Hello,

We build robot cells for machine shops and need a floor track, a seventh axis, that carries a six-axis robot along a row of machines. We expect to order about 60 a year.

The track is 10 m long, with 8.7 m of travel between the end buffers. It runs at 1.6 m/s and accelerates at 2 m/s². Robot and tool together weigh 2,500 kg, with their centre of mass up to 500 mm off the middle. A hard stop of the robot adds a tilting moment of 37 kN m. It must shuttle over 5 m without rest, last 5,000 km, and find a taught place within 0.3 mm from either side.

The robot bolts down with four M20 screws on a 360 mm square and two 8 mm dowels, 158 mm across and 180 mm along from its axis at opposite corners. Its mounting face has to be 600 to 800 mm above the floor to suit the machines. The strip of floor is 1.6 m wide, with half a metre free beyond each end of the track. Our customers' doors and cranes limit any one lift to 6 m and 1 t. The floors are concrete and never flat; we supply M20 anchors and M24 levelling screws.

The cell is fenced, but fitters walk along the track, so it must bear a person (1.5 kN on one foot). Chips and dropped parts must not reach the guides. Nobody should have to go in just to grease them.

Our robot cabinet runs on three-phase 380 V. It has a servo amplifier for this axis (15 A rated, 30 A peak), 24 V, and the emergency stop. The robot's own lines, up to 24 mm thick, must travel with it unbroken.

If the robot program is wrong, the carriage must still stop at the end of the track.

We erect and service these with hand tools and a crane.

Regards

# The design

**What the brief adds up to**

1. **Length.** Travel of 8,700 and a 10,000 track leave 1,300 mm for the carriage and both stops. I give the carriage 1,030 and each stop 135, which uses all of it.

2. **Guide load.** The payload weighs 24.5 kN. With rails 500 apart and the load 500 out to the side, one rail takes 24.5 × (0.5 + 500/500) = 36.8 kN. That is 18.4 kN a block, or 19 with the carriage. The hard stop adds 37/0.5/2 = 37 kN, so 56 kN. With the arm out over a corner of the carriage, both directions add up. The blocks are 500 apart across and 570 along, so each kN m puts √(1² + (1/1.14)²) = 1.33 kN on one block. That makes 24.5 × (0.25 + 0.5 × 1.33) = 22.4 kN, 23 with the carriage, and 72 kN in a hard stop.

3. **Thrust.** Payload and carriage come to about 2,870 kg. At 2 m/s² they need 5.7 kN, or about 6.0 kN with friction.

**Keeping chips out and letting people walk on it**

4. **A fixed cover, bridged by the carriage.** Bellows would need room for their folded length, and item 1 leaves none. Nor can anyone stand on them. I use six steel tread covers, 620 wide and 5 thick, over both rails. The carriage passes 9 above the treads.

5. **Saddles round the cover's edge.** The guide blocks sit under the cover and the carriage plate above it. Four S355 saddles come down outside the cover, 12 clear of it, and turn inward onto the blocks, passing 8 below it. The carriage plate is 32 thick: at 25 it would yield beside one saddle in a hard stop, and 32 cuts that stress by 40 %.

**A true bed on a rough floor**

6. **Two frames, one above the other.** A bed laid on the floor would put the robot at about 270 mm, far too low. One deep frame would have to go on the mill whole. So a riser, 436 high, stays as welded, and only the shallow bed on it is machined. Jack screws set the bed true, shim packs of 0 to 8 mm fill the gaps, and M12 screws hold it down.

7. **Two 5 m sections.** Each riser section weighs about 775 kg: 342 of chords, 117 of top strips, 113 of feet and the rest in smaller pieces. A bed section is about 610 kg. Both are bolted and dowelled at the middle.

8. **Beams.** The bed has 160 × 80 × 8 tubes on sleepers at most 900 apart. One block of 23 kN at mid-span sags a single span by FL³/48EI = 0.47 mm. The real beam is continuous and sags less. Five of the six sleepers in each section stand over a post and a foot. Without its own, the outermost would stand 425 from the nearest post, and 72 kN on it would put about 390 N/mm² on the riser's top chord. The end braces stand inward of that post.

9. **Rails.** Size 35 roller rails with extra long blocks carry 87.9 kN dynamic and 199 kN static. With the load always over one corner, life is (87.9/23)^(10/3) × 100 km, about 8,700 km. Static safety is 199/72 = 2.8. 5,000 km allows 27 kN; acceleration adds 4.4 for each metre of the load's height, in one ramp of each move. In a hard stop the opposite block pulls its rail up with 59 kN. With holes every 80, one or two M8 screws would take 30 kN or more each, more than class 8.8 bears. So the rails are drilled every 40 and take class 12.9: at worst three lie under the block's 138 of steel and take 20 kN each, and they yield at 39.

**Driving 2.9 t over 8.7 m**

10. **Rack and pinion.** A 63 mm ball screw 9 m long whips at about 100 rpm, and with a 40 mm lead it would have to turn at 2,400. A rack has no such limit. Nine one-metre lengths lie outside the left rail. They take the bed's left edge, so rails and carriage sit 18 right of the frame's middle.

11. **Ratio and torque.** The 32-tooth, module 3 pinion moves 320 mm a turn, so 1.6 m/s is 300 rpm, and 3,000 at the motor through 10:1. It needs 6.0 kN × 50.9 mm = 305 N m. That is 32 N m at the motor at 95 % efficiency, or about 35.5 with its own inertia. The servo gives 24 rated and 48 peak. A 5 m move takes 3.9 s with 1.6 s of ramps: 35.5 × √(1.6/3.9) = 23 N m r.m.s. at most.

12. **Backlash.** The reducer's 5 arcmin is 0.07 mm at the pinion, and the mesh adds 0.08. The reducer's plate slides in slots, and two push screws set the mesh. A shrink disc good for 1,160 N m holds the pinion without play, against a peak of 456.

**Stopping at the ends**

13. **Watch the speed before the buffer.** At full speed the carriage holds ½ × 2,870 × 1.6² = 3.7 kJ, too much for a 60 × 60 polyurethane buffer. A slow-down switch therefore trips 800 before the buffer and a limit switch 40 before it. Braking at 2 m/s² takes 640 mm, and 760 lie between the two switches. The buffer takes an overrun at jog speed. Its S355 bracket is sized for 80 kN, with the buffer crushed solid.

**Lines that travel with the robot**

14. **Chain fixed near mid-track.** It needs 83 links, 5.8 m. Fixed at the track's end it would need over 9 m. Its 180 bend radius is 7.5 times the thickest line. The outer compartments are the robot's. The inner ones hold motor, encoder and signal cables and an earth lead. The three cables end at keyed sockets in the tray; the robot's lines pass these unbroken.

15. **Grease.** A 24 V pump on the carriage feeds the four blocks and a foam pinion on the rack through five metering valves. A pressure switch reports a failed stroke.

**How the main pieces are made at 60 tracks a year**

This volume pays for no casting or pressing tools.

- Riser and bed tubes: S235 hollow section, sawn and welded. Each closed tube has a 5 mm vent.
- Feet, sleepers, gussets, joint and end plates: laser-cut S235. Sleepers and joint plates are drilled after welding, which would move their holes.
- Rail and rack pads: S235 flat bar welded to the beams. Each bed is stress-relieved, then its seats are milled in one set-up.
- Covers: punched S235 with embossed treads.
- Guards, tray, supports and brackets: laser-cut and folded S235, with inner radius equal to thickness.
- Carriage plate and robot seat: S355, the plate flame-cut and the seat laser-cut, welded, stress-relieved, then machined together.
- Saddles: milled S355.
- Stop brackets, chain arm and outriggers: cut and welded, the brackets in S355.
- Reducer plate: S235, ground on both faces.
- Bought: rails, blocks, racks, pinions, shrink disc, reducer, servo with brake and encoder, chain, buffers, switches, lubricator and fasteners.

**Order of assembly**

1. Join the riser sections. Set the beds on them, jack, shim, dowel and screw down.
2. Fit rails, racks, blocks and saddles. Shim the switch flags from a dial gauge on a saddle.
3. Add outriggers, stops, supports and covers.
4. Screw on the carriage plate and run it along the track; only then ream and dowel it to the saddles.
5. Lower in the drive, set the backlash, and close the guard.
6. Add lubricator, chain arm, tray and chain, then motor and cables.

For service, the guard's floor slides off along the track. With dowels pulled and plate screws out, a saddle rolls from under the propped plate.

**Check against the brief**

- Travel 8.7 m: met from buffer to buffer; 8.62 m lie between the limit switches.
- 1.6 m/s, 2 m/s², 5 m shuttle: motor temperature is to be tested. By calculation the shuttle takes 23 of 24 N m, and that margin is thin.
- Payload and 5,000 km: met by calculation for the guides; rack, reducer and chain to be tested. Fatigue of the welds in bed and riser has still to be worked out.
- Hard stop of 37 kN m: missed in the riser's feet, and to be tested. The levelling screw stands 68 outside the chord, so 72 kN on one foot makes 72 kN × 68/(240 × 20²/6) = 306 N/mm², against 225. The feet must be 30 thick, which gives 136. The blocks have a static safety of 2.8; the guides' maker must confirm it for shock, or they must grow to size 45. The rail screws take 20 kN of the 39 at which they yield. The carriage plate is 31 thick where a saddle is let in: 72 kN × 72/(140 × 31²/6) = 231 N/mm², against 345. A bed beam takes 72 kN × 900/4 = 16.2 kN m, or 184 N/mm² against 235. In the riser's chords, the sleeper by the middle joint is the worst placed, 130 from its post: 72 kN × 130 × 850/980 = 8.1 kN m, which puts 153 N/mm² on top chord and strip, against 235.
- 0.3 mm from either side: 0.15 calculated, to be tested. Heat comes on top: 8.7 m of steel grows 0.1 mm a kelvin. You must tell us the cell's temperature swing, and the controller may have to correct for it.
- Robot face at 600 to 800: met, 706.
- Robot's screws and dowels, floor anchors, levelling screws and cabinet supply: sizes met as given. A hard stop can pull a foot's two anchors with about 59 kN, so their hold in the floor must be checked.
- Width 1.6 m: met, 1,435 from tray to feet.
- Half a metre free at each end: met by the chain's loop, which reaches about 115 past the near end; to be checked for the shock absorbers.
- 6 m and 1 t a lift: met, 5 m and about 775 kg.
- Hand tools and a crane: met, all is screwed, shimmed or dowelled on site.
- Person on the cover: estimated sag is 4.4 at the free edge, against 8 to the saddles. The sheet's stress isn't worked out yet. To be tested.
- Chips and greasing: covered guides and an automatic pump; to be proved in use. The rack lies open beside the cover, and someone must still refill the pump's 1.4 l reservoir. At a stroke every 3 km, its 1,400 / (5 × 0.15) = 1,866 strokes outlast the 5,000 km; the guides' maker must confirm that interval.
- Robot's lines unbroken: met for four lines, of 24, 14, 12 and 10 mm, if they bear a bend radius of 180.
- Stop at the end: to be tested. It depends on the slow-down switch and on a speed check that the customer's cabinet has to run. Missed for a full-speed hit on the buffer alone. A hydraulic shock absorber for the 3.7 kJ and the motor's push must replace each buffer, its stroke worked out so that bracket and guides bear the stop and no block leaves its rail. It is too long for the 135 mm of a stop, so its body must stand out past the track's end to keep the 8.7 m of travel.

Two more weak spots. At the far end 4.5 m of chain hangs free, which its supplier must confirm. And the amplifier's peak gives 456 N m at a reducer rated 450; a normal start uses 305. Its limit must come down to 47 N m at the motor, unless the reducer's maker allows the peak.

The model that follows doesn't have the shock absorbers or the thicker feet yet. Next:

1. Thicken the feet and test the hard stop. Release waits for this.
2. Choose the absorbers and redraw the stops. Release waits for this too.
3. Settle the grease interval, which can come after release.

design.py (build123d, millimetres) builds the pieces and their assembly, and ends with product, the parts list, where each made piece names the folder of its shop programs. Its other words: bodies: what moves as one, the first standing still; joins: how the copies of a body hold; joints: a tree, each at 0 in the pose drawn; stops: copies that meet at the end of a range; loops: pins that close a linkage; couples: gears, screws, belts and cables; cables: drawn only; order: each copy with the way it comes from, and how far; show: about six seconds of the product at work; limp: a chain's hinge; carries: the load of its use; yearly: how many are made in a year; spec: the ratings, loads, sizes and flows of such a product; drives: what moves each axis; tools: tool points with their payload; unit: two parts of one bought reducer or screw; tolerances: datums, sizes and fits that matter, by piece. Part 1 of 3:

FILE: design.py
"""Floor track for an industrial robot (seventh axis): 10 m long, 8.7 m between the buffers, 1.6 m/s, 2,500 kg.

A welded bed on a riser frame carries two profile rails under a fixed tread cover and a helical rack beside it.
The carriage bridges the cover; a servo, a 10:1 reducer and a pinion drive it along +y.
The track is anchored to the floor and works inside the fence of the robot's cell.
"""

import math
from collections import namedtuple

from build123d import *
from build123d.topology import SkipClean


Tube = namedtuple("Tube", "w h wall r")
Taps = namedtuple("Taps", "d places depth out blind", defaults=((0, 0, 1), False))  # out: the way the mouths face
RIGHT, LEFT, BACK, FRONT, UP, DOWN = (1, 0, 0), (-1, 0, 0), (0, 1, 0), (0, -1, 0), (0, 0, 1), (0, 0, -1)
STANDING, HANGING = (Align.CENTER, Align.CENTER, Align.MIN), (Align.CENTER, Align.CENTER, Align.MAX)
SIDES = (-1, 1)

# Metric threads: ISO 261 coarse pitch, ISO 273 medium clearance hole
PITCH = {5: 0.8, 6: 1, 8: 1.25, 10: 1.5, 12: 1.75, 16: 2, 20: 2.5, 24: 3} | {22: 1.5, 120: 2}  # the last two are the pump's fine threads
CLEAR = {5: 5.5, 6: 6.6, 8: 9, 10: 11, 12: 13.5, 16: 17.5}
RUN_OUT = 3  # pitches drilled past a blind thread
DRILL_POINT = 118
LEAD_IN = 0.5
DOWEL_D, DOWEL_L, PULL_THREAD = 8, 40, 5  # ISO 8735: tapped for a puller
DOWEL_PRESS = 0.02  # the hole that keeps a dowel is reamed so much under size, the other one H7
SHEET_HOLE = 7  # M6 through folded sheet, ISO 273 coarse

# The whole track
LENGTH = 10000
SECTION = LENGTH // 2  # two bolted sections
OFFSET = 18  # rails, cover and carriage lie right of the frame's middle, since the rack takes the bed's left edge

# Riser frame
RISER_W, RISER_TOP = 800, 436
CHORD = Tube(100, 60, 8, 12)  # wall
BAR = Tube(60, 60, 5, 8)  # wall
VENT_D = 5  # in each tube that welding closes
FOOT_W, FOOT_L, FOOT_T, FOOT_R = 220, 240, 20, 20
ANCHOR_D, ANCHOR_X, ANCHOR_PITCH = 22, 58, 120  # for M20 floor anchors, which the site supplies
FOOT_TAPS = [Taps(24, [(ANCHOR_X, 0, FOOT_T)], FOOT_T)]  # for the levelling screw
STRIP_T, FACE_T, JOINT_T = 15, 10, 20
RISER_H = RISER_TOP - FOOT_T
CHORD_X, CHORD_L = (RISER_W - CHORD.w) / 2, SECTION - FACE_T - JOINT_T
CHORD_Z = (FOOT_T + CHORD.h / 2, RISER_TOP - STRIP_T - CHORD.h / 2)
WINDOW_W, WINDOW_H = RISER_W - 2 * CHORD.w, RISER_H - STRIP_T - 2 * CHORD.h
BAY_Y = (465, 1360, 2260, 3120, 3970)  # here a sleeper stands over a post and a foot
POST_Y = (40, *BAY_Y, 4950)  # all but the first
FOOT_Y = (145, *BAY_Y, 4850)  # all but the first
BRACE_Y, BRACE_ANGLE = (825, 4590), 35
BRACE_L = WINDOW_H / math.sin(math.radians(BRACE_ANGLE))
JOINT_WINDOW = (440, 220)
JOINT_BOLTS = [(s * 260, z) for s in SIDES for z in (110, 295)]  # M16
JOINT_DOWELS, JOINT_DOWEL_D = [(s * 260, 200) for s in SIDES], 12
JOINT_DOWEL_HOLES = (JOINT_DOWEL_D - DOWEL_PRESS, JOINT_DOWEL_D)  # each section keeps one dowel

# Bed
BED_W, BED_START = 640, 20
SLEEPER_W, SLEEPER_T = 160, 20
SLEEPER_Y = (*BAY_Y, 4820)
SLEEPER_BOLTS = [(s * CHORD_X, t * 48) for s in SIDES for t in SIDES]
# Jack screws set each milled bed true on the as-welded riser; shims then fill the gaps, and the sleeper screws are tightened
JACKS, JACK_L = [(s * 382, s * 24) for s in SIDES], 25
SLEEPER_TAPS = [Taps(12, [(x, y, SLEEPER_T) for x, y in JACKS], SLEEPER_T)]
SHIM_T, SHIM_SLOT = 4, 15  # leaves from 0.05 make up 0 to 8; drawn as one leaf
SLEEPER_Z = RISER_TOP + SHIM_T
STRIP_TAPS = [Taps(12, [(y + dy - FACE_T, 0, STRIP_T) for y in SLEEPER_Y for x, dy in SLEEPER_BOLTS if x > 0], STRIP_T)]
TIP_HOLE_D, TIP_HOLES = 17.5, [(x, y, CHORD.h / 2) for x, y, _ in STRIP_TAPS[0].places]  # in the top chord: tap and sleeper screw run right through the strip, with any shim pack
GUSSET_W, GUSSET_H, GUSSET_T, GUSSET_LAND = 70, 65, 10, 10
BEAM = Tube(160, 80, 8, 12)
BEAM_X, BEAM_START = (BED_W - BEAM.w) / 2, BED_START + JOINT_T
SPLICE_W, SPLICE_T, SPLICE_EAR_H = 800, 18, 72  # faced on the welded bed
BEAM_L = SECTION - BEAM_START - SPLICE_T
BEAM_Z = SLEEPER_Z + SLEEPER_T + BEAM.h / 2
BED_TOP = BEAM_Z + BEAM.h / 2
TIE_L = BED_W - 2 * BEAM.w
TIE_Y = (196, 500, 870, 1240, *range(1608, 4600, 415), 4904)  # one under each cover support
BULKHEAD_H = 95
BULKHEAD_Z = BED_TOP - BULKHEAD_H
END_BOLTS = [(s * 160, z) for s in SIDES for z in (470, 526)]
BULKHEAD_TAPS = [Taps(16, [(x, z - BULKHEAD_Z, JOINT_T) for x, z in END_BOLTS], JOINT_T)]
SPLICE_BOLTS = [(s * 350, z) for s in SIDES for z in (19, 53)]  # M16
SPLICE_DOWELS = [(s * 380, 36) for s in SIDES]  # keep the rail seats of both beds in line

# Profile rails, size 35, with extra long flanged roller blocks (ISO 12090-1), 87.9 kN over 100 km and 199 kN static
SEAT_Z = 555
RAIL_GAUGE = 500
RAIL_X = [OFFSET + s * RAIL_GAUGE / 2 for s in SIDES]
RAIL_START, RAIL_L, RAIL_LENGTHS, RAIL_PITCH = BEAM_START, 3280, 3, 40
RAIL_W, RAIL_H, RAIL_WAIST, RAIL_HEAD, RAIL_SINK = 34, 30, 25, 14, 12
RAIL_SCREW_Y = list(range(RAIL_START + RAIL_PITCH // 2, RAIL_START + RAIL_LENGTHS * RAIL_L, RAIL_PITCH))
BLOCK_H, BLOCK_GAP, BLOCK_W, BLOCK_BODY, BLOCK_FLANGE, BLOCK_L, BLOCK_STEEL = 48, 7.5, 100, 68, 18, 181, 138
BLOCK_HOLES = [(s * 41, y) for s in SIDES for y in (-50, 0, 50)]
BLOCK_PORT_Z = 38
BLOCK_TAPS = [Taps(10, [(x, y, BLOCK_H) for x, y in BLOCK_HOLES], BLOCK_FLANGE), Taps(6, [(0, BLOCK_L / 2, BLOCK_PORT_Z)], 8, BACK)]

# Helical rack and pinion, module 3 (DIN 867), 10 mm a tooth
MODULE, PRESSURE_ANGLE, TOOTH_PITCH, BACKLASH = 3, 20, 10, 0.08
HELIX = math.degrees(math.acos(math.pi * MODULE / TOOTH_PITCH))
FLANK = math.atan(math.tan(math.radians(PRESSURE_ANGLE)) / math.cos(math.radians(HELIX)))  # pressure angle in the plane of rotation
RACK_SIZE, RACK_PITCH_LINE, RACK_BACK_X = 29, 26, -305
RACK_L, RACK_START, RACK_LENGTHS = 1000, 875, 9
RACK_HOLE_PITCH, RACK_HOLE_LINE, RACK_HOLE, RACK_HEAD, RACK_SINK, RACK_DOWEL_END = 125, 9, 10, 15, 9, 35
RACK_Y = [RACK_START + k * RACK_L for k in range(RACK_LENGTHS)]
RACK_SCREW_Y = [y + (k + 0.5) * RACK_HOLE_PITCH for y in RACK_Y for k in range(RACK_L // RACK_HOLE_PITCH)]
RACK_DOWEL_Y = [y + d for y in RACK_Y for d in (RACK_DOWEL_END, RACK_L - RACK_DOWEL_END)]
RACK_SCREW_X = RACK_BACK_X - RACK_HOLE_LINE
PINION_TEETH, PINION_FACE, PINION_L, PINION_HUB = 32, 31, 69, 50
PINION_R = PINION_TEETH * TOOTH_PITCH / math.tau
PINION_Z = SEAT_Z + (RACK_SIZE - PINION_FACE) / 2
SHAFT_D, SHAFT_L = 40, 62  # ends 7 inside the pinion
DISC_D, DISC_W, DISC_RING, DISC_CIRCLE, DISC_SCREWS, DISC_Z = 90, 27.5, 11, 70, 8, 34  # shrink disc 50 x 90: 1,160 N m against a peak of 456
FOAM_TEETH, FOAM_AXLE_D, FOAM_Y = 16, 12, 385
FOAM_R = FOAM_TEETH * TOOTH_PITCH / math.tau

# Pads under rails and rack, in three butted lengths a side on each bed
# Both edges are welded full length: a fillet on the beam's flat, and a flare bevel where the rack pad overhangs its corner
# The bed is then stress-relieved at 600 C, its seats are milled in one set-up on the portal mill, and tapped; the drill's run-out in the beam is left out
PAD_T, PAD_SEAT = 20, SEAT_Z - BED_TOP
PAD_ENDS = (RAIL_START, *range(1000, LENGTH, 2000), LENGTH - RAIL_START)
PAD_X = {-1: (-325, -205), 1: (238, 298)}
PAD_RIB = (RACK_BACK_X, RAIL_X[0] - RAIL_W / 2)  # locates rack and master rail; the right rail is set parallel to that one
PAD_SKIM = 1  # milled off the rib's top and the rack pad's outer edge, so that blocks and pinion pass machined faces

# End plate and stop
END_T, END_BOTTOM, END_TOP = 10, 442, 650
DIP_TOP_W, DIP_BOTTOM_W, DIP_Z, DIP_R = 434, 230, 576, 60
END_SMALL_HOLES, END_SMALL_D = [(s * x, 628) for s in SIDES for x in (233, 259)], 6
STOP_PAD_W, STOP_PAD_L, STOP_PAD_T = 376, 140, 25
STOP_Z = BED_TOP + STOP_PAD_T
STOP_FOOT_W, STOP_FOOT_L, STOP_FOOT_T, STOP_TAIL_W, STOP_FLARE = 256, 52, 15, 114, 20  # a T, whose tail runs back under the buffer
STOP_BOLTS = [(-104, 27), (104, 27), (0, 70), (0, 120)]
STOP_PAD_TAPS = [Taps(16, [(x, y, STOP_PAD_T) for x, y in STOP_BOLTS], STOP_PAD_T)]
STOP_W, STOP_L, STOP_H, STOP_T, UPRIGHT_H = 102, 55, 130, 20, 64
STOP_RIB_T, STOP_RIB_LEAN, STOP_RIB_TOE = 15, 13, 10
STOP_BASE = STOP_Z + STOP_FOOT_T
BUFFER_D, BUFFER_L = 60, 60  # takes an overrun at jog speed; the slow-down switch keeps a faster one off it
BUFFER_TAPS = [Taps(16, [(0, 0, 0)], 22, DOWN)]
BUFFER_Y, BUFFER_Z = BED_START + STOP_L, STOP_BASE + STOP_H - UPRIGHT_H / 2
STOP_FORCE = 80000  # N, through a buffer that is crushed solid

# Cover
COVER_W, COVER_T, COVER_TOP, COVER_PITCH, COVER_GAP, COVER_START = 620, 5, 645, 1660, 1, 24  # a step of 1.5 kN sags it 1 in the middle and 4.4 at the edge; the saddles pass 8 below
SEAM_Y = (SECTION - 2 * COVER_PITCH, SECTION - COVER_PITCH)
NOTCH_W, NOTCH_END, NOTCH_R, NOTCH_MOUTH_R, COVER_CORNER = 206, 112, 12, 20, 20
TREAD_PITCH, TREAD_ACROSS, TREAD_L, TREAD_W, TREAD_H = 60, 10, 32, 8, 1
COVER_SINK = 11.2  # ISO 10642 M5
SUPPORT_L, SUPPORT_T, SUPPORT_TOE, SUPPORT_WEB, SUPPORT_LIP = 360, 5, 20, 25, 94
SUPPORT_H = COVER_TOP - COVER_T - BED_TOP
SUPPORT_BOLT_X, COVER_SCREW_X, SUPPORT_ROWS = 110, 150, (60, 84)
SUPPORT_TAPS = [Taps(5, [(s * COVER_SCREW_X, y, SUPPORT_H) for s in SIDES for y in SUPPORT_ROWS], SUPPORT_T)]
TIE_TAPS = [Taps(8, [(TIE_L / 2 + OFFSET + s * SUPPORT_BOLT_X, 0, CHORD.h / 2) for s in SIDES], CHORD.wall)]
END_COVER_ROWS = (TIE_Y[0] - SUPPORT_ROWS[0], *(y + SUPPORT_ROWS[0] for y in TIE_Y[1:5]))
MID_COVER_ROWS = tuple(y + SUPPORT_ROWS[row] - SEAM_Y[0] for y, row in zip(TIE_Y[4:9], (1, 0, 0, 0, 0)))
END_COVER_SPAN, MID_COVER_SPAN = (COVER_START, SEAM_Y[0] - COVER_GAP / 2), (COVER_GAP / 2, COVER_PITCH - COVER_GAP / 2)

# Carriage; places on it are measured from the middle of the robot seat
CAR_Y, CAR_Z, CAR_T = 615, 655, 32
CAR_TOP = CAR_Z + CAR_T
CAR_W, CAR_FRONT, CAR_REAR, CAR_R, CAR_HOLE_D = 850, -390, 640, 15, 250
EAR_LEFT, EAR_FRONT = -590, 410
SEAT_D, SEAT_BORE, SEAT_T = 570, 345, 19
ROBOT_BOLTS = [(s * 180, t * 180) for s in SIDES for t in SIDES]
ROBOT_DOWELS = [(s * 158, s * 180) for s in SIDES]
ROBOT_THREAD, ROBOT_SINK = 20, 23
SEAT_TAPS = [Taps(ROBOT_THREAD, [(x, y, SEAT_T) for x, y in ROBOT_BOLTS], SEAT_T)]
SADDLE_Y, SADDLE_L, SADDLE_ARM, SADDLE_LET_IN = 285, 140, 29, 1  # arm
SADDLE_IN, SADDLE_STEP, SADDLE_OUT = -58, 72, 172  # outward from the rail
SADDLE_ROOT_R, SADDLE_SEAT_R, SADDLE_LIP = 3, 7, 4  # the lip is the shoulder for the block's reference edge
SADDLE_Z = SEAT_Z + BLOCK_H
SADDLE_H = CAR_Z + SADDLE_LET_IN - SADDLE_Z
SADDLE_BOLTS = [(x, t * 44) for x in (92, 150) for t in SIDES]
SADDLE_DOWELS = [(92, 18), (150, -18)]
SADDLE_DOWEL_SINK = 7  # below the plate's top, so that 16 of each dowel sits in its saddle
SADDLE_RELIEF = 10  # plain above the thread, so that a plate screw stretches over 1.9 diameters
SADDLE_TAPS = [Taps(16, [(x, y, SADDLE_H - SADDLE_RELIEF) for x, y in SADDLE_BOLTS], 26, UP, True)]
SADDLE_BORE_D, SADDLE_BORE_DEPTH = 18, 11  # for M10 heads
CAR_BORE_D, CAR_BORE_DEPTH = 26, 10.5  # for DIN 6912 M16 low heads
CAR_BOLTS, CAR_DOWELS = ([(s * (RAIL_GAUGE / 2 + x), t * SADDLE_Y + s * y) for s in SIDES for t in SIDES for x, y in holes] for holes in (SADDLE_BOLTS, SADDLE_DOWELS))
TRAVEL = (BUFFER_Y + BUFFER_L - CAR_Y - CAR_FRONT, LENGTH - BUFFER_Y - BUFFER_L - CAR_Y - CAR_REAR)  # buffer to buffer
SPEED, ACCELERATION, PAYLOAD_KG = 1600, 2000, 2500
PAYLOAD_OFF_CENTRE = 500  # with the robot's arm out

# Drive
DRIVE_X, DRIVE_Y = RACK_BACK_X - RACK_PITCH_LINE - PINION_R - OFFSET, (EAR_FRONT + CAR_REAR) / 2
FOAM_X = DRIVE_X + PINION_R - FOAM_R
OPENING_W, OPENING_L, OPENING_R = 144, 126, 10  # through the ear
MOUNT_W, MOUNT_L, MOUNT_T, MOUNT_SLOT, MOUNT_SLIDE = 306, 220, 14, 15, 6
MOUNT_SEAT_W, MOUNT_SEAT_L, MOUNT_LET_IN = 324, 248, 1  # milled in the ear, parallel to the saddle seats
MOUNT_Z = CAR_TOP - MOUNT_LET_IN
MOUNT_BOLTS = [(s * 132, y) for s in SIDES for y in (-85, 0, 85)]
MOUNT_TAPS = [Taps(6, [(-119, 42, MOUNT_T)], MOUNT_T)]  # for the signal cable's clip
RATIO = 10
REDUCER_Z = MOUNT_Z + MOUNT_T
REDUCER_FOOT_D, REDUCER_D, REDUCER_WAIST_D, ADAPTER, REDUCER_STEPS = 170, 190, 130, 142, (25, 85, 92, 137)
PILOT_D, PILOT_L = 120, 55
REDUCER_SEAMS = (43, 57)
FLANGE, FLANGE_T, MOTOR_PILOT_D, MOTOR_SHAFT_D, MOTOR_SHAFT_L = ADAPTER, 14, 130, 32, 58  # IEC 60072 FF165 servo flange
BOLT_CIRCLE, MOTOR_CIRCLE = 145, 165
FLANGE_BOLTS, MOTOR_BOLTS = ([(s * circle / math.sqrt(8), t * circle / math.sqrt(8)) for s in SIDES for t in SIDES] for circle in (BOLT_CIRCLE, MOTOR_CIRCLE))
REDUCER_TAPS = [Taps(12, [(x, y, 0) for x, y in FLANGE_BOLTS], 24, DOWN), Taps(10, [(x, y, REDUCER_STEPS[-1]) for x, y in MOTOR_BOLTS], 25)]
SHOULDER_Z = PINION_Z + PINION_L - REDUCER_Z
SUN_D, RING_D, PLANET_PIN_D, PLANET_Z, PLANET_W = 15, 135, 20, 44, 24  # 1 + 135 / 15 = 10
PLANET_ORBIT = (SUN_D + RING_D) / 4
JOURNAL_D, BEARING_D, BEARING_W, BEARING_Z, SEAL_W = 50, 90, 22, (-40, 2), 10  # 30210 taper roller bearings
HUB_JOURNAL_D, HUB_BEARING_D, HUB_BEARING_W, HUB_Z = 45, 75, 16, 72  # 6009 ball bearing
CLAMP_D, CLAMP_SLIT, CLAMP_SEAT = 66, 2, (23, 6, 112)  # slit hub round the motor's shaft, and the seat of its screw
CLAMP_TAPS = [Taps(8, [(CLAMP_SEAT[0], -CLAMP_SLIT / 2, CLAMP_SEAT[2])], 23, BACK)]
MOTOR_Z = REDUCER_Z + REDUCER_STEPS[-1]
MOTOR_L, BRAKE_D, BRAKE_L, ENCODER_D, ENCODER_L, ROTOR_D, ROTOR_L = 240, 130, 56, 96, 36, 84, 180  # the motor is fitted last
ROTOR_JOURNAL_D, ROTOR_BEARING_D, ROTOR_BEARING_W, ROTOR_BEARING_Z = 35, 72, 17, (11, 212)  # 6207 ball bearings
POWER_PLUG, ENCODER_PLUG, PLUG_L = (0, 96, 160), (30, 86, -25), 56
# Fully loaded, 1.6 m/s is 3,000 rpm, a start takes 35.5 N m, moves of 4.4 m without rest take 22 N m r.m.s., and the load's inertia is 9 times the rotor's
MOTOR_RATED, MOTOR_PEAK, GEAR_EFFICIENCY = 24, 48, 0.95  # N m; the peak is the amplifier's limit of 30 A
ADJUSTER_X, ADJUSTER_W, ADJUSTER_H, ADJUSTER_L, ADJUSTER_BOLT_Y, PUSH_Y, PUSH_Z, PUSH_L = -574, 25, 20, 110, 40, 15, 8, 50
ADJUSTER_TAPS = [Taps(8, [(-ADJUSTER_W / 2, t * PUSH_Y, PUSH_Z) for t in SIDES], ADJUSTER_W, LEFT)]
GUARD_T, GUARD_H, GUARD_FRONT_L, GUARD_PLAY, GUARD_DROP = 2, 140, 165, 1, 2
GUARD_SPAN, GUARD_Z = CAR_REAR - EAR_FRONT, CAR_TOP - GUARD_DROP - GUARD_H
GUARD_NOTCH = 33  # round the carriage plate's inner corner
FLOOR_W, FLOOR_T, FLOOR_SCREW_PITCH = 230, 3, 150  # the guard's floor and rear wall
FLOOR_X, FLOOR_L = EAR_LEFT + GUARD_PLAY + FLOOR_W / 2, GUARD_SPAN + FLOOR_T - GUARD_PLAY
GUARD_FRONT_SCREW, GUARD_SIDE_SCREWS = 82, (40, 190)
EDGE_Z = 19  # height of the tapped holes in the carriage plate's edges
GUARD_SCREW_Z = GUARD_H + GUARD_DROP - CAR_T + EDGE_Z

# Chain arm
ARM_TUBE = Tube(90, 30, 3, 5)
ARM_X, ARM_Y, ARM_TOP, ARM_L, ARM_T = -405, -212, 870, 540, 10
ARM_FOOT_T, ARM_EDGE_R = 10, 8
ARM_RIB_W, ARM_RIB_H = 50, 45
ARM_FOOT = [(-20, -77), (84, -77), (84, 24), (20, 24), (20, 80), (-20, 80)]  # about the upright
ARM_BOLTS = [(-6, -63), (66, -63), (66, 6), (0, 64)]
ARM_POST_L = ARM_TOP - ARM_T - CAR_TOP - ARM_FOOT_T
KNEE_W, KNEE_H, KNEE_R, KNEE_T, KNEE_LAND, KNEE_Y = 125, 140, 145, 6, 4, 36

# Tray and cable chain
TRAY_X, TRAY_Z, TRAY_H, TRAY_LEG, TRAY_T = (-915, -610), 520, 140, 70, 3
TRAY_START, TRAY_L, TRAY_GAP, TRAY_HOLE_PITCH, TRAY_HOLE_LINE = 60, 3000, 1, 150, 54
TRAY_HOLES = [(x - TRAY_L / 2, TRAY_HOLE_LINE) for x in range(TRAY_HOLE_PITCH, TRAY_L, TRAY_HOLE_PITCH)]
TRAY_WALL_HOLES = [(x, 120) for x, _ in TRAY_HOLES[::2]]
OUTRIGGER = Tube(40, 40, 6, 9)  # wall
OUTRIGGER_Y = [TRAY_START + TRAY_HOLE_PITCH * k for k in (1, 7, 13, 17, 22, 25, 31, 38)]
LUG_W, LUG_H, LUG_T, LUG_PITCH = 100, 56, 10, 72  # the outrigger's end flange
OUTRIGGER_X = -BED_W / 2 - LUG_T
OUTRIGGER_L = OUTRIGGER_X - TRAY_X[0]
TRAY_SCREW_X = (TRAY_X[0] + TRAY_HOLE_LINE, TRAY_X[1] - TRAY_HOLE_LINE)
OUTRIGGER_TAPS = [Taps(6, [(OUTRIGGER_X - x, 0, OUTRIGGER.h / 2) for x in TRAY_SCREW_X], OUTRIGGER.wall)]
LINKS, LINK_PITCH, LINK_W, LINK_H, LINK_WALL, LINK_PLAY = 83, 70, 255, 64, 15, 0.2
CHAIN_R = 180  # bend radius as ordered: 7.5 diameters of the thickest line
LINK_FOLD = 30.2
LYING_LINKS = 10
LAP_R, LINK_PIN_D, LINK_PIN_L = 28, 16, 5
CROSSBAR_W, CROSSBAR_T, CROSSBAR_Z, DIVIDER_T, DIVIDER_PITCH = 24, 6, 25, 5, 56
LAP_X = (LINK_W - LINK_WALL) / 2  # where the side plates of two links lie on each other
CHAIN_X = sum(TRAY_X) / 2
FIXED_PIN, MOVING_PIN = (5240, TRAY_Z + TRAY_T + LINK_H / 2), (290, 915)  # y, z
CHEEK_T, CHAIN_SCREW_X = 3, TRAY_SCREW_X[1] - CHAIN_X
FIXED_SCREWS, MOVING_SCREWS = (70, 70 + TRAY_HOLE_PITCH), (86, 140)  # behind the pin

# Cables, their clamps and the sockets at the chain's fixed end
# All at the fixed end lies below the top of the links, so that a sagging upper run finds no edge
CABLE_D, LANES = (14, 8, 7, 5), (28, -14, -30, 11)  # motor, encoder, signal, earth; lanes are measured from the chain's middle
ROBOT_LINE_D, ROBOT_LANES = (24, 12, 14, 10), (74, 98, -74, -96)  # the outer compartments are the robot's: power, air, feedback, tool signals
RELIEF_W, RELIEF_T, RELIEF_H, RELIEF_EAR, RELIEF_PITCH, RELIEF_FOOT_W, RELIEF_FOOT_H = 220, 16, 60, 5, 96, 168, 22
SOCKET_PLATE_Y, SOCKET_PLATE_W, SOCKET_PLATE_L, SOCKET_PLATE_H, SOCKET_PLATE_T, RELIEF_Y = 5610, 230, 140, 50, 3, -55
SOCKET_BASE_L, SOCKET_WALL_W = 100, 116  # the robot's lines pass the wall on both sides, unbroken
SOCKET_THREAD, SOCKET_HOLE, SOCKET_Z, SOCKET_BACK, SOCKET_X = 20, 20.5, 31, 34, (40, 0, -40)  # M20 x 1.5
SOCKET_PLATE_HOLES = [(s * x, y) for x, y in ((CHAIN_SCREW_X, 0), (RELIEF_PITCH / 2, RELIEF_Y)) for s in SIDES]
ARM_CHAIN_X = CHAIN_X - OFFSET - ARM_X
ARM_CHAIN_BOLTS = [(ARM_CHAIN_X + s * CHAIN_SCREW_X, MOVING_PIN[0] + y - CAR_Y - ARM_Y) for s in SIDES for y in MOVING_SCREWS]
ARM_RELIEF_BOLTS = [(ARM_CHAIN_X + s * RELIEF_PITCH / 2, 0) for s in SIDES]
ARM_TAPS = [Taps(6, [(x, y, ARM_T) for x, y in ARM_CHAIN_BOLTS + ARM_RELIEF_BOLTS], ARM_T)]
CLIP_W, CLIP_T, CLIP_RISE, CLIP_REACH = 15, 1.6, 1.7, 9  # DIN 3016 form D
BUNDLE_D, TRIPLE_D, TWIN_D, LEAD_D = 24, 11, 10, 5  # three cables; three leads; two grease lines; one lead
BUNDLE_CLIP_Y, REAR_CLIP_X, REAR_CLIP_Z = (0, 280), (-200, 350), (EDGE_Z, 12)  # on the rear edge: signal cable, switch leads, which pass under the plate
EARTH_BED_Y, EARTH_CAR_Y, EARTH_LUG_T, EARTH_MOUTH = 5620, -50, 1, (26.5, 0, 3.4)  # the lugs lie on spots kept bare of paint

# Limit switches, slow-down switch and their flags
# From the slow-down switch on, the controller watches the speed against a 2 m/s2 ramp to the limit switch, whatever position it holds for true
# Fully loaded and at 1.6 m/s, the motor stops the carriage in 450, and the brake alone, with its delay, in 650
SLOW_ZONE, OVERRUN = 800, 40  # from the trip of the slow-down switch, and of a limit switch, to the buffer
SWITCH_D, SWITCH_HOLE, SWITCH_L, SWITCH_PITCH, SWITCH_GAP = 12, 12.5, 55, 70, 2  # IEC 60947-5-2, M12 x 1
LIMIT_Z, SLOW_Z = 572, 542
HANGER_X, HANGER_Y, HANGER_W, HANGER_LEG, HANGER_H, HANGER_T = 332, 545, 120, 56, 128, 3
HANGER_BOLTS = [(t * 45, 40) for t in SIDES]
SWITCH_Y = [HANGER_Y + t * SWITCH_PITCH / 2 for t in SIDES]  # the front limit switch guards the near end, the rear one the far end
SWITCHES = [*[(y, LIMIT_Z) for y in SWITCH_Y], (HANGER_Y, SLOW_Z)]
FLAG_W, FLAG_T, FLAG_TRACK, FLAG_SLOT, FLAG_EDGE = 100, 6, 22, 25, 20  # places on a flag are measured from the limit switch's edge
# The beams' walls are as welded, so each flag is shimmed at its three screws to the switches' gap, within 0.3
FLAG_SHIM_BORE, FLAG_SHIM_D, FLAG_SHIM_T = 8.4, 24, 3  # leaves from 0.1 make up 0 to 6; drawn as one leaf
FLAG_X = BED_W / 2 + FLAG_SHIM_T
FLAG_L = SLOW_ZONE - OVERRUN + SWITCH_PITCH / 2
FLAG_SCREWS, FLAG_ARCH = (-50, 380, 740), (200, 315)  # the arch spans a gusset
FLAG_Y = [CAR_Y + y + end - t * OVERRUN for t, y, end in zip(SIDES, SWITCH_Y, TRAVEL)]
BEAM_HOLE_Y = {-1: [y + t * LUG_PITCH / 2 for y in OUTRIGGER_Y for t in SIDES], 1: [y - t * x for t, y in zip(SIDES, FLAG_Y) for x in FLAG_SCREWS]}

# Lubricator; places are measured from the foot of its bracket's front face
LUBE_X, LUBE_Y, LUBE_W, LUBE_H, LUBE_T, LUBE_FOOT, LUBE_R = 46, 570, 250, 285, 6, 50, 12
LUBE_BOLTS = [(x, 33) for x in (-95, 0, 95)]
PUMP_X, PUMP_Z, PUMP_W, PUMP_H, TANK_H = -56, 48, 130, 135, 115
PUMP_BOLTS = [(PUMP_X + s * 50, z) for s in SIDES for z in (62, 88)]
OUTLET_Y, OUTLET_Z = 55, 90
OUTLET_X = -PUMP_W / 2 - 40
OUTLET_PLACE, OUTLET_THREAD = (OUTLET_X, OUTLET_Y, OUTLET_Z - PUMP_Z), 22
NIPPLE_Z, NIPPLE_L = 9, 24  # on the outlet's hexagon
TANK_PLACE, TANK_THREAD = (0, PUMP_W / 2 + 2, PUMP_H), 120
PUMP_TAPS = [Taps(8, [(x - PUMP_X, 0, z - PUMP_Z) for x, z in PUMP_BOLTS], 16, FRONT), Taps(OUTLET_THREAD, [OUTLET_PLACE], 26, LEFT), Taps(TANK_THREAD, [TANK_PLACE], 18)]
MANIFOLD_X, MANIFOLD_Z, MANIFOLD_L, MANIFOLD_SIZE, MANIFOLD_T, MANIFOLD_PITCH = -35, 160, 160, 22, 20, 128
VALVES, VALVE_PITCH, VALVE_L = 5, 20, 38
VALVE_X = [MANIFOLD_X + (k - VALVES // 2) * VALVE_PITCH for k in range(VALVES)]
TEE_X, TEE_Z, TEE_L, TEE_PITCH, TEE_INLET, GAUGE_X, GAUGE_D, GAUGE_RISE = -33, 205, 42, 28, 41, -94, 52, 30
MANIFOLD_TAPS = [Taps(10, [(x - MANIFOLD_X, 0, -MANIFOLD_SIZE / 2) for x in VALVE_X], 10, DOWN), *[Taps(6, [(s * MANIFOLD_L / 2, 0, 0)], 8, (s, 0, 0)) for s in SIDES]]
TEE_TAPS = [Taps(10, [(x - TEE_X, 0, MANIFOLD_SIZE / 2) for x in (GAUGE_X, TEE_X)], 10)]
BOX_X, BOX_Z, BOX_W, BOX_H, BOX_T = 86, 130, 70, 190, 40  # junction box
GALLERY_D, GALLERY_DROP = 3, 6  # the fixing screws pass under the grease gallery
ELBOW_RISE, ELBOW_REACH, DIAL_Y, PRESSURE_SWITCH_L = 19, 16, 13, 70
BOX_PORTS, BOX_PORT_L = (-75, -45, -15, 15, 45, 75), 12
BOX_BOLTS = [(110, z) for z in (50, 210)]
BOX_TAPS = [Taps(6, [(x - BOX_X, 0, z - BOX_Z) for x, z in BOX_BOLTS], 12, FRONT)]
LUBE_TAPS = [Taps(5, [(x + s * pitch / 2, 0, z - GALLERY_DROP) for x, z, pitch in ((MANIFOLD_X, MANIFOLD_Z, MANIFOLD_PITCH), (TEE_X, TEE_Z, TEE_PITCH)) for s in SIDES], LUBE_T, FRONT)]
HOSE_D, HOSE_HOLE_D, HOSE_X, HOSE_Y, SIDE_HOLE_PITCH = 5, 12, 372, 180, 90
HOSE_CLIPS = [(-260, 298, 155), (260, 298, 25), (-HOSE_X, -SIDE_HOLE_PITCH, 180), (HOSE_X, -SIDE_HOLE_PITCH, 0)]  # screw, and the way from the hose to it
FOAM_AXLE_THREAD, FOAM_STUD_L = 12, 29

CAR_TAPS = [
    Taps(ROBOT_THREAD, [(x, y, CAR_T) for x, y in ROBOT_BOLTS], CAR_T),
    Taps(12, [(round(DRIVE_X) + x, DRIVE_Y + y, CAR_T) for x, y in MOUNT_BOLTS] + [(FOAM_X, FOAM_Y, CAR_T)], CAR_T),
    Taps(10, [(ARM_X + x, ARM_Y + y, CAR_T) for x, y in ARM_BOLTS], CAR_T),
    Taps(8, [(LUBE_X + x, LUBE_Y + y, CAR_T) for x, y in LUBE_BOLTS] + [(ADJUSTER_X, DRIVE_Y + t * ADJUSTER_BOLT_Y, CAR_T) for t in SIDES], CAR_T),
    Taps(8, [(s * x, -283, CAR_T) for s in SIDES for x in (162, 260)] + [(x, y, CAR_T) for x in (-230, -184) for y in (556, 598)], CAR_T),  # spare, for the user's fittings
    Taps(6, [(s * HOSE_X, y, CAR_T) for s in SIDES for y in (0, SIDE_HOLE_PITCH)], CAR_T),  # spare
    Taps(6, [(x, y, CAR_T) for x, y, _ in HOSE_CLIPS], 12, UP, True),
    Taps(8, [(s * x, CAR_FRONT, EDGE_Z) for s in SIDES for x in (154, 320)], 14, FRONT, True),  # spare
    Taps(6, [(EAR_LEFT + GUARD_FRONT_SCREW, EAR_FRONT, EDGE_Z)], 12, FRONT, True),
    Taps(6, [(EAR_LEFT, EAR_FRONT + y, EDGE_Z) for y in GUARD_SIDE_SCREWS] + [(-CAR_W / 2, y, EDGE_Z) for y in (EARTH_CAR_Y, *BUNDLE_CLIP_Y)], 12, LEFT, True),
    Taps(6, [(x, CAR_REAR, z) for x, z in zip(REAR_CLIP_X, REAR_CLIP_Z)] + [(FLOOR_X + s * FLOOR_SCREW_PITCH / 2, CAR_REAR, EDGE_Z) for s in SIDES], 12, BACK, True),
    Taps(6, [(HANGER_X + out, HANGER_Y + y, 0) for y, out in HANGER_BOLTS], 12, DOWN, True),
]


# ---------------------------------------------------------------- features that many pieces share


def at(x, y, z, out=UP, along=None):
    """A place whose z axis points out and whose x axis points along."""
    return Plane((x, y, z), along or (BACK if out in (LEFT, RIGHT) else RIGHT), out).location


def tap(rows):
    """Cuts tapped holes, plain at the major diameter; under a blind one lies the tap drill's run-out and point."""
    for row in rows:
        with Locations([at(*place, row.out) for place in row.places]):
            Cylinder(row.d / 2, row.depth, align=HANGING, mode=Mode.SUBTRACT)
            if row.blind:
                core, drilled = (row.d - PITCH[row.d]) / 2, row.depth + RUN_OUT * PITCH[row.d]
                Cylinder(core, drilled, align=HANGING, mode=Mode.SUBTRACT)
                with Locations((0, 0, -drilled)):
                    Cone(0, core, core / math.tan(math.radians(DRILL_POINT / 2)), align=HANGING, mode=Mode.SUBTRACT)


def pierce(d, places):
    """Round holes in the sketch."""
    with Locations(list(places)):
        Circle(d / 2, mode=Mode.SUBTRACT)


def rounds(*steps, mode=Mode.ADD):
    """Cylinders about z, each (diameter, from, to)."""
    for d, low, high in steps:
        with Locations((0, 0, low)):
            Cylinder(d / 2, high - low, align=STANDING, mode=mode)


def hexagon(across, low, high, plane=Plane.XY, mode=Mode.ADD):
    with BuildSketch(plane.offset(low)) as flats:
        RegularPolygon(across / 2, 6, major_radius=False)
    extrude(flats.sketch, high - low, mode=mode)


def mirrored(half):
    """An outline from its right half, which runs from the bottom to the top."""
    return [*half, *[(-x, y) for x, y in reversed(half)]]


def bent_section(plane, corners, bends, t):
    """Section of a folded sheet; bends lists each fold's inner and outer corner by number. The inner radius is t."""
    with BuildSketch(plane) as section:
        Polygon(*corners, align=None)
        for pair in bends:
            for k, radius in zip(pair, (t, 2 * t)):
                fillet(section.vertices().sort_by_distance((*corners[k], 0))[0], radius)
    return section.sketch


def angle_section(plane, leg, height, t):
    return bent_section(plane, [(0, 0), (leg, 0), (leg, t), (t, t), (t, height), (0, height)], [(3, 0)], t)


def tube(size, length, taps=(), vent=True):
    """Hollow section (EN 10210) along x from 0, w along y and h along z."""
    with BuildPart() as piece:
        with BuildSketch(Plane.YZ):
            RectangleRounded(size.w, size.h, size.r)
            RectangleRounded(size.w - 2 * size.wall, size.h - 2 * size.wall, size.r - size.wall, mode=Mode.SUBTRACT)
        extrude(amount=length)
        if vent:
            with Locations(at(*vent_place(size, length), BACK)):
                Cylinder(VENT_D / 2, size.wall, align=HANGING, mode=Mode.SUBTRACT)
        tap(taps)
    return piece.part


def vent_place(size, length):
    return round(0.4 * length), size.w / 2, 0


# ---------------------------------------------------------------- riser frame


def make_chord():
    return tube(CHORD, CHORD_L)


def make_top_chord():
    with BuildPart() as chord:
        add(make_chord())
        with Locations(TIP_HOLES):
            Hole(TIP_HOLE_D / 2, CHORD.wall)
    return chord.part


def make_post():
    return tube(CHORD, WINDOW_H)


def make_cross_tube():
    return tube(BAR, WINDOW_W)


def make_brace():
    level = Vector(1, 0, 0).rotate(Axis.Y, BRACE_ANGLE - 90)  # square to the mitres, which lie level in the frame
    with BuildPart() as brace:
        with Locations((-BAR.h, 0, 0)):
            add(tube(BAR, BRACE_L + 2 * BAR.h, vent=False))
        split(bisect_by=Plane((0, 0, 0), z_dir=level))
        split(bisect_by=Plane((BRACE_L, 0, 0), z_dir=-level))
        with Locations(at(*vent_place(BAR, BRACE_L), BACK)):
            Cylinder(VENT_D / 2, BAR.wall, align=HANGING, mode=Mode.SUBTRACT)
    return brace.part


def make_top_strip():
    with BuildPart() as strip:
        Box(CHORD_L, CHORD.w, STRIP_T, align=(Align.MIN, Align.CENTER, Align.MIN))
        tap(STRIP_TAPS)
    return strip.part


def make_face_plate():
    with BuildPart() as plate:
        with BuildSketch():
            Rectangle(RISER_W, RISER_H, align=(Align.CENTER, Align.MIN))
            with Locations((0, CHORD.h + WINDOW_H / 2)):
                RectangleRounded(WINDOW_W, WINDOW_H, FACE_T / 2, mode=Mode.SUBTRACT)
        extrude(amount=FACE_T)
    return plate.part


def make_joint_plate():
    with BuildPart() as plate:
        with BuildSketch():
            Rectangle(RISER_W, RISER_H, align=(Align.CENTER, Align.MIN))
            with Locations((0, CHORD.h + WINDOW_H / 2)):
                RectangleRounded(*JOINT_WINDOW, JOINT_T, mode=Mode.SUBTRACT)
            pierce(CLEAR[16], JOINT_BOLTS)
            for d, place in zip(JOINT_DOWEL_HOLES, JOINT_DOWELS):
                pierce(d, [place])
        extrude(amount=JOINT_T)
    return plate.part


def make_foot():
    with BuildPart() as foot:
        with BuildSketch():
            RectangleRounded(FOOT_W, FOOT_L, FOOT_R)
            pierce(ANCHOR_D, [(ANCHOR_X, t * ANCHOR_PITCH / 2) for t in SIDES])
        extrude(amount=FOOT_T)
        tap(FOOT_TAPS)
    return foot.part


# ---------------------------------------------------------------- bed


def make_sleeper():
    with BuildPart() as sleeper:
        with BuildSketch():
            RectangleRounded(RISER_W, SLEEPER_W, SLEEPER_T)
            pierce(CLEAR[12], SLEEPER_BOLTS)
        extrude(amount=SLEEPER_T)
        tap(SLEEPER_TAPS)
    return sleeper.part


def make_shim_pack():
    with BuildPart() as shim:
        with BuildSketch() as outline:
            Rectangle(CHORD.w, SLEEPER_W)
            fillet(outline.vertices().group_by(Axis.X)[-1], SLEEPER_T)
            with Locations([(x - CHORD_X - CHORD.w / 2, y) for x, y in SLEEPER_BOLTS + JACKS if x > 0]):
                SlotCenterToCenter(CHORD.w, SHIM_SLOT, mode=Mode.SUBTRACT)
        extrude(amount=SHIM_T)
    return shim.part


def make_triangle(width, height, t, land):
    with BuildPart() as gusset:
        with BuildSketch():
            Polygon((0, 0), (width, 0), (width, land), (land, height), (0, height), align=None)
        extrude(amount=t)
    return gusset.part


def make_gusset():
    return make_triangle(GUSSET_W, GUSSET_H, GUSSET_T, GUSSET_LAND)


def beam_taps(side, far):
    """In the beam's outer wall: for the outriggers and the earth lead on the left, for the limit flag on the right."""
    out = side if far else -side
    holes = [(8, y) for y in BEAM_HOLE_Y[side]] + ([(6, EARTH_BED_Y)] if side < 0 else [])
    return [Taps(d, [((LENGTH - y if far else y) - BEAM_START, out * BEAM.w / 2, 0)], BEAM.wall, (0, out, 0)) for d, y in holes if (y > SECTION) == far]


def make_near_left_beam():
    return tube(BEAM, BEAM_L, beam_taps(-1, False))


def make_near_right_beam():
    return tube(BEAM, BEAM_L, beam_taps(1, False))


def make_far_left_beam():
    return tube(BEAM, BEAM_L, beam_taps(-1, True))


def make_far_right_beam():
    return tube(BEAM, BEAM_L, beam_taps(1, True))


def make_bed_tie():
    return tube(CHORD, TIE_L, TIE_TAPS)


def make_bulkhead():
    with BuildPart() as plate:
        Box(BED_W, BULKHEAD_H, JOINT_T, align=(Align.CENTER, Align.MIN, Align.MIN))
        tap(BULKHEAD_TAPS)
    return plate.part


def make_splice_plate():
    with BuildPart() as plate:
        with BuildSketch() as outline:
            Polygon(*mirrored([(SPLICE_W / 2, 0), (SPLICE_W / 2, SPLICE_EAR_H), (BED_W / 2, SPLICE_EAR_H), (BED_W / 2, BULKHEAD_H)]), align=None)
            fillet(outline.vertices().group_by(Axis.Y)[1], JOINT_T / 2)
            pierce(CLEAR[16], SPLICE_BOLTS)
            for d, place in zip(JOINT_DOWEL_HOLES, SPLICE_DOWELS):
                pierce(d, [place])
        extrude(amount=SPLICE_T)
    return plate.part


def pad_holes(side, k):
    """Screw and dowel holes of pad k: x along the pad from its near end, y to the left of the frame's middle."""
    start, end = PAD_ENDS[k : k + 2]

    def row(x, ys):
        return [(y - start, -x) for y in ys if start < y < end]

    rack, dowels = (row(RACK_SCREW_X, RACK_SCREW_Y), row(RACK_SCREW_X, RACK_DOWEL_Y)) if side < 0 else ([], [])
    return row(RAIL_X[side > 0], range(start + RAIL_PITCH // 2, end, RAIL_PITCH)) + rack, dowels


def make_pad(side, k):
    screws, dowels = pad_holes(side, k)
    start, end = PAD_X[side]
    steps = [((start + PAD_SKIM, end), PAD_SEAT), (PAD_RIB, PAD_T - PAD_SKIM)] if side < 0 else [((start, end), PAD_SEAT)]
    with BuildPart() as pad:
        with BuildSketch(Plane.YZ):
            for (left, right), height in steps:
                with Locations((-right, 0)):
                    Rectangle(right - left, height, align=Align.MIN)
        extrude(amount=PAD_ENDS[k + 1] - PAD_ENDS[k])
        tap([Taps(8, [(x, y, PAD_SEAT) for x, y in screws], PAD_SEAT)])
        if dowels:
            with Locations(dowels):
                Hole((DOWEL_D - DOWEL_PRESS) / 2)
    return pad.part


def make_first_rack_pad():
    return make_pad(-1, 0)


def make_middle_rack_pad():
    return make_pad(-1, 1)


def make_last_rack_pad():
    return make_pad(-1, 5)


def make_end_rail_pad():
    return make_pad(1, 0)


def make_middle_rail_pad():
    return make_pad(1, 1)


def make_stop_pad():
    with BuildPart() as pad:
        Box(STOP_PAD_W, STOP_PAD_L, STOP_PAD_T, align=(Align.CENTER, Align.MIN, Align.MIN))
        tap(STOP_PAD_TAPS)
    return pad.part


# ---------------------------------------------------------------- ends


def make_end_plate():
    height, dip = END_TOP - END_BOTTOM, DIP_Z - END_BOTTOM
    with BuildPart() as plate:
        with BuildSketch() as outline:
            Polygon(*mirrored([(BED_W / 2, 0), (BED_W / 2, height), (DIP_TOP_W / 2, height), (DIP_BOTTOM_W / 2, dip)]), align=None)
            fillet(outline.vertices().group_by(Axis.Y)[1], DIP_R)
            fillet(outline.vertices().filter_by(lambda v: abs(v.X) > DIP_TOP_W / 2 - 1), END_T / 2)
            pierce(CLEAR[16], [(x, z - END_BOTTOM) for x, z in END_BOLTS])
            pierce(END_SMALL_D, [(x, z - END_BOTTOM) for x, z in END_SMALL_HOLES])
        extrude(amount=END_T)
    return plate.part


def make_stop_foot():
    half, tail = STOP_FOOT_W / 2, STOP_TAIL_W / 2
    with BuildPart() as foot:
        with BuildSketch() as outline:
            Polygon(*mirrored([(half, 0), (half, STOP_FOOT_L), (tail + STOP_FLARE, STOP_FOOT_L), (tail, STOP_FOOT_L + STOP_FLARE), (tail, STOP_PAD_L)]), align=None)
            fillet(outline.vertices(), STOP_FOOT_T / 2)
            pierce(CLEAR[16], STOP_BOLTS)
        extrude(amount=STOP_FOOT_T)
    return foot.part


def make_stop_upright():
    """Stands between the ribs, about the buffer's axis."""
    with BuildPart() as upright:
        Box(STOP_W - 2 * STOP_RIB_T, UPRIGHT_H, STOP_T, align=STANDING)
        Hole(CLEAR[16] / 2)
    return upright.part


def make_stop_rib():
    toe = STOP_PAD_L - STOP_RIB_TOE
    with BuildPart() as rib:
        with BuildSketch():
            Polygon((0, 0), (toe, 0), (toe, STOP_RIB_TOE), (STOP_L, STOP_H - UPRIGHT_H), (STOP_L, STOP_H), (STOP_RIB_LEAN, STOP_H), align=None)
        extrude(amount=STOP_RIB_T)
    return rib.part


def make_buffer():
    with BuildPart() as buffer:
        Cylinder(BUFFER_D / 2, BUFFER_L, align=STANDING)
        fillet(buffer.edges().group_by(Axis.Z)[-1], 5)
        tap(BUFFER_TAPS)
    return buffer.part


# ---------------------------------------------------------------- cover


def make_cover_support():
    t, web, h = SUPPORT_T, SUPPORT_WEB, SUPPORT_H
    corners = [(-SUPPORT_TOE, 0), (web + t, 0), (web + t, h - t), (SUPPORT_LIP, h - t), (SUPPORT_LIP, h), (web, h), (web, t), (-SUPPORT_TOE, t)]
    with BuildPart() as support:
        extrude(bent_section(Plane.YZ, corners, [(6, 1), (2, 5)], t), SUPPORT_L / 2, both=True)
        with GridLocations(2 * SUPPORT_BOLT_X, 1, 2, 1):
            Hole(CLEAR[8] / 2)
        tap(SUPPORT_TAPS)
    return support.part


def cover_screws(rows):
    return [(x, s * COVER_SCREW_X) for x in rows for s in SIDES]


def treads(span, rows, notched):
    """Place and slant of each raised lozenge: rows that lean left and right in turn, clear of screws and notch."""
    step, found = TREAD_PITCH / 2, []
    count = int((span[1] - span[0] - 1.5 * TREAD_L) // step)
    for k in range(count + 1):
        across = TREAD_ACROSS - k % 2
        for n in range(across):
            x, y = sum(span) / 2 + (k - count / 2) * step, (n - (across - 1) / 2) * TREAD_PITCH
            in_notch = notched and x < NOTCH_END + step and abs(y) < NOTCH_W / 2 + step
            if not in_notch and all(math.dist((x, y), screw) > step for screw in cover_screws(rows)):
                found.append((x, y, 45 if k % 2 else -45))
    return found

def make_cover(span, rows, notched):
    with BuildPart() as lozenge:
        with BuildSketch():
            Rectangle(TREAD_L, TREAD_W)
        extrude(amount=TREAD_H, taper=45)
    with BuildPart() as cover:
        with BuildSketch() as outline:
            with Locations((span[0], 0)):
                Rectangle(span[1] - span[0], COVER_W, align=(Align.MIN, Align.CENTER))
            if notched:
                chamfer(outline.vertices().group_by(Axis.X)[0], COVER_CORNER)
                RectangleRounded(2 * NOTCH_END, NOTCH_W, NOTCH_R, mode=Mode.SUBTRACT)
                fillet(outline.vertices().group_by(Axis.X)[0].sort_by_distance((span[0], 0, 0))[:2], NOTCH_MOUTH_R)
        extrude(amount=COVER_T)
        with Locations([(x, y, COVER_T) for x, y in cover_screws(rows)]):
            CounterSinkHole(CLEAR[5] / 2, COVER_SINK / 2, counter_sink_angle=90)
        with SkipClean():
            for z, mode in ((COVER_T, Mode.ADD), (0, Mode.SUBTRACT)):
                with Locations([Location((x, y, z), slant) for x, y, slant in treads(span, rows, notched)]):
                    add(lozenge.part, mode=mode)
    return cover.part


def make_end_cover():
    return make_cover(END_COVER_SPAN, END_COVER_ROWS, True)


def make_middle_cover():
    return make_cover(MID_COVER_SPAN, MID_COVER_ROWS, False)


# ---------------------------------------------------------------- guides and gearing


def rail_section(play):
    w, n, h = RAIL_W / 2 + play, RAIL_WAIST / 2 + play, RAIL_H
    with BuildSketch(Plane.XZ) as section:
        Polygon(*mirrored([(w, 0), (w, h * 0.45), (n, h * 0.58), (n, h * 0.68), (w, h * 0.8), (w, h * 0.95 + play), (w - h * 0.05, h + play)]), align=None)
    return section.sketch


def make_rail():
    with BuildPart() as rail:
        extrude(rail_section(0), RAIL_L / 2, both=True)
        with Locations((0, 0, RAIL_H)), GridLocations(1, RAIL_PITCH, 1, RAIL_L // RAIL_PITCH):
            CounterBoreHole(CLEAR[8] / 2, RAIL_HEAD / 2, RAIL_SINK)
    return rail.part


def make_block():
    with BuildPart() as block:
        with Locations((0, 0, BLOCK_H)):
            Box(BLOCK_BODY, BLOCK_STEEL, BLOCK_H - BLOCK_GAP, align=HANGING)
            Box(BLOCK_W, BLOCK_STEEL, BLOCK_FLANGE, align=HANGING)
        with Locations((0, 0, BLOCK_GAP)):  # end caps with their wipers
            Box(BLOCK_BODY - 2, BLOCK_L, BLOCK_H - BLOCK_GAP - 2, align=STANDING)
        extrude(rail_section(0.05), BLOCK_L / 2, both=True, mode=Mode.SUBTRACT)
        tap(BLOCK_TAPS)
    return block.part


def make_rack():
    """Along x, teeth toward +y; each end is cut along the middle of a tooth gap."""
    lean = RACK_SIZE * math.tan(math.radians(HELIX))
    root, tip = RACK_PITCH_LINE - 1.25 * MODULE, RACK_PITCH_LINE + MODULE
    foot, crest = (TOOTH_PITCH / 4 + (RACK_PITCH_LINE - y) * math.tan(FLANK) for y in (root, tip))
    teeth = [((k + 0.5) * TOOTH_PITCH + x, y) for k in range(RACK_L // TOOTH_PITCH) for x, y in ((-foot, root), (-crest, tip), (crest, tip), (foot, root))]
    with BuildPart() as rack:
        with BuildSketch(), Locations((-lean / 2, 0)):
            Polygon((0, 0), (RACK_L, 0), (RACK_L, root), *reversed(teeth), (0, root), align=None)
        extrude(amount=math.hypot(lean, RACK_SIZE), dir=(lean, 0, RACK_SIZE))
        with Locations((RACK_L / 2, RACK_HOLE_LINE, RACK_SIZE)):
            with GridLocations(RACK_HOLE_PITCH, 1, RACK_L // RACK_HOLE_PITCH, 1):
                CounterBoreHole(RACK_HOLE / 2, RACK_HEAD / 2, RACK_SINK)
            with GridLocations(RACK_L - 2 * RACK_DOWEL_END, 1, 2, 1):
                Hole(DOWEL_D / 2)
    return rack.part


def twist(teeth, face):
    """Degrees that a right-hand tooth turns across the face."""
    return 360 * face * math.tan(math.radians(HELIX)) / (teeth * TOOTH_PITCH)


def helical_wheel(teeth, face, backlash):
    """Involute teeth; at z = 0 one stands on +x."""
    pitch_r = teeth * TOOTH_PITCH / math.tau
    base_r, root_r, tip_r = pitch_r * math.cos(FLANK), pitch_r - 1.25 * MODULE, pitch_r + MODULE

    def flank(r, side, tooth):
        roll = math.acos(min(base_r / r, 1))
        half = (TOOTH_PITCH / 2 - backlash) / (2 * pitch_r) + math.tan(FLANK) - FLANK - math.tan(roll) + roll
        turn = math.tau * tooth / teeth + side * half
        return r * math.cos(turn), r * math.sin(turn)

    radii = [root_r + (tip_r - root_r) * k / 6 for k in range(7)]
    with BuildSketch() as section:
        with BuildLine():
            for k in range(teeth):
                Spline([flank(r, -1, k) for r in radii])
                RadiusArc(flank(tip_r, -1, k), flank(tip_r, 1, k), -tip_r)
                Spline([flank(r, 1, k) for r in reversed(radii)])
                RadiusArc(flank(root_r, 1, k), flank(root_r, -1, k + 1), -root_r)
        make_face()
    return Solid.extrude_linear_with_rotation(section.face(), (0, 0, 0), (0, 0, face), twist(teeth, face))


def make_pinion():
    with BuildPart() as pinion:
        add(helical_wheel(PINION_TEETH, PINION_FACE, BACKLASH))
        rounds((PINION_HUB, PINION_FACE, PINION_L))
        Hole(SHAFT_D / 2)
        mouths = pinion.edges().filter_by(GeomType.CIRCLE).filter_by(lambda e: e.is_closed).group_by(Axis.Z)
        chamfer(mouths[0] + mouths[-1], LEAD_IN)
    return pinion.part


def make_shrink_disc():
    """Its screws draw two coned rings over a slit sleeve, which squeezes the pinion's hub onto the shaft."""
    across, height = HEX_HEAD[6]
    with BuildPart() as disc:
        rounds((DISC_D, 0, DISC_RING), (DISC_D, DISC_W - DISC_RING, DISC_W), (PINION_HUB + 8, 0, DISC_W))
        with PolarLocations(DISC_CIRCLE / 2, DISC_SCREWS):
            rounds((6, 0, DISC_W))
        with BuildSketch(Plane.XY.offset(DISC_W)), PolarLocations(DISC_CIRCLE / 2, DISC_SCREWS):
            RegularPolygon(across / 2, 6, major_radius=False)
        extrude(amount=height)
        Hole(PINION_HUB / 2)
    return disc.part


def make_foam_pinion():
    with BuildPart() as pinion:
        add(helical_wheel(FOAM_TEETH, RACK_SIZE, 2 * BACKLASH))
        Hole(FOAM_AXLE_D / 2)
    return pinion.part


def make_foam_axle():
    """Hangs from the carriage plate; the grease line is pushed into its top, and grease leaves by the cross hole."""
    low = SEAT_Z - CAR_Z
    with BuildPart() as axle:
        rounds((FOAM_AXLE_THREAD, 0, FOAM_STUD_L), (16, low + RACK_SIZE + 0.2, 0), (FOAM_AXLE_D - 0.1, low - 0.2, 0), (20, low - 3, low - 0.2))
        hexagon(17, -10, 0)
        rounds((GALLERY_D, low + 10, FOAM_STUD_L), (HOSE_D, FOAM_STUD_L / 2, FOAM_STUD_L), mode=Mode.SUBTRACT)
        with Locations(at(0, 0, low + RACK_SIZE / 2, RIGHT)):
            Hole(1.5)
    return axle.part


# ---------------------------------------------------------------- carriage


def saddle_seats():
    """Middle, width and length of the four machined seats under the plate; they run out through its edges."""
    inner, outer = RAIL_GAUGE / 2 + SADDLE_STEP - 8, CAR_W / 2 + 8
    return [(s * (inner + outer) / 2, t * SADDLE_Y) for s in SIDES for t in SIDES], outer - inner, SADDLE_L + 16
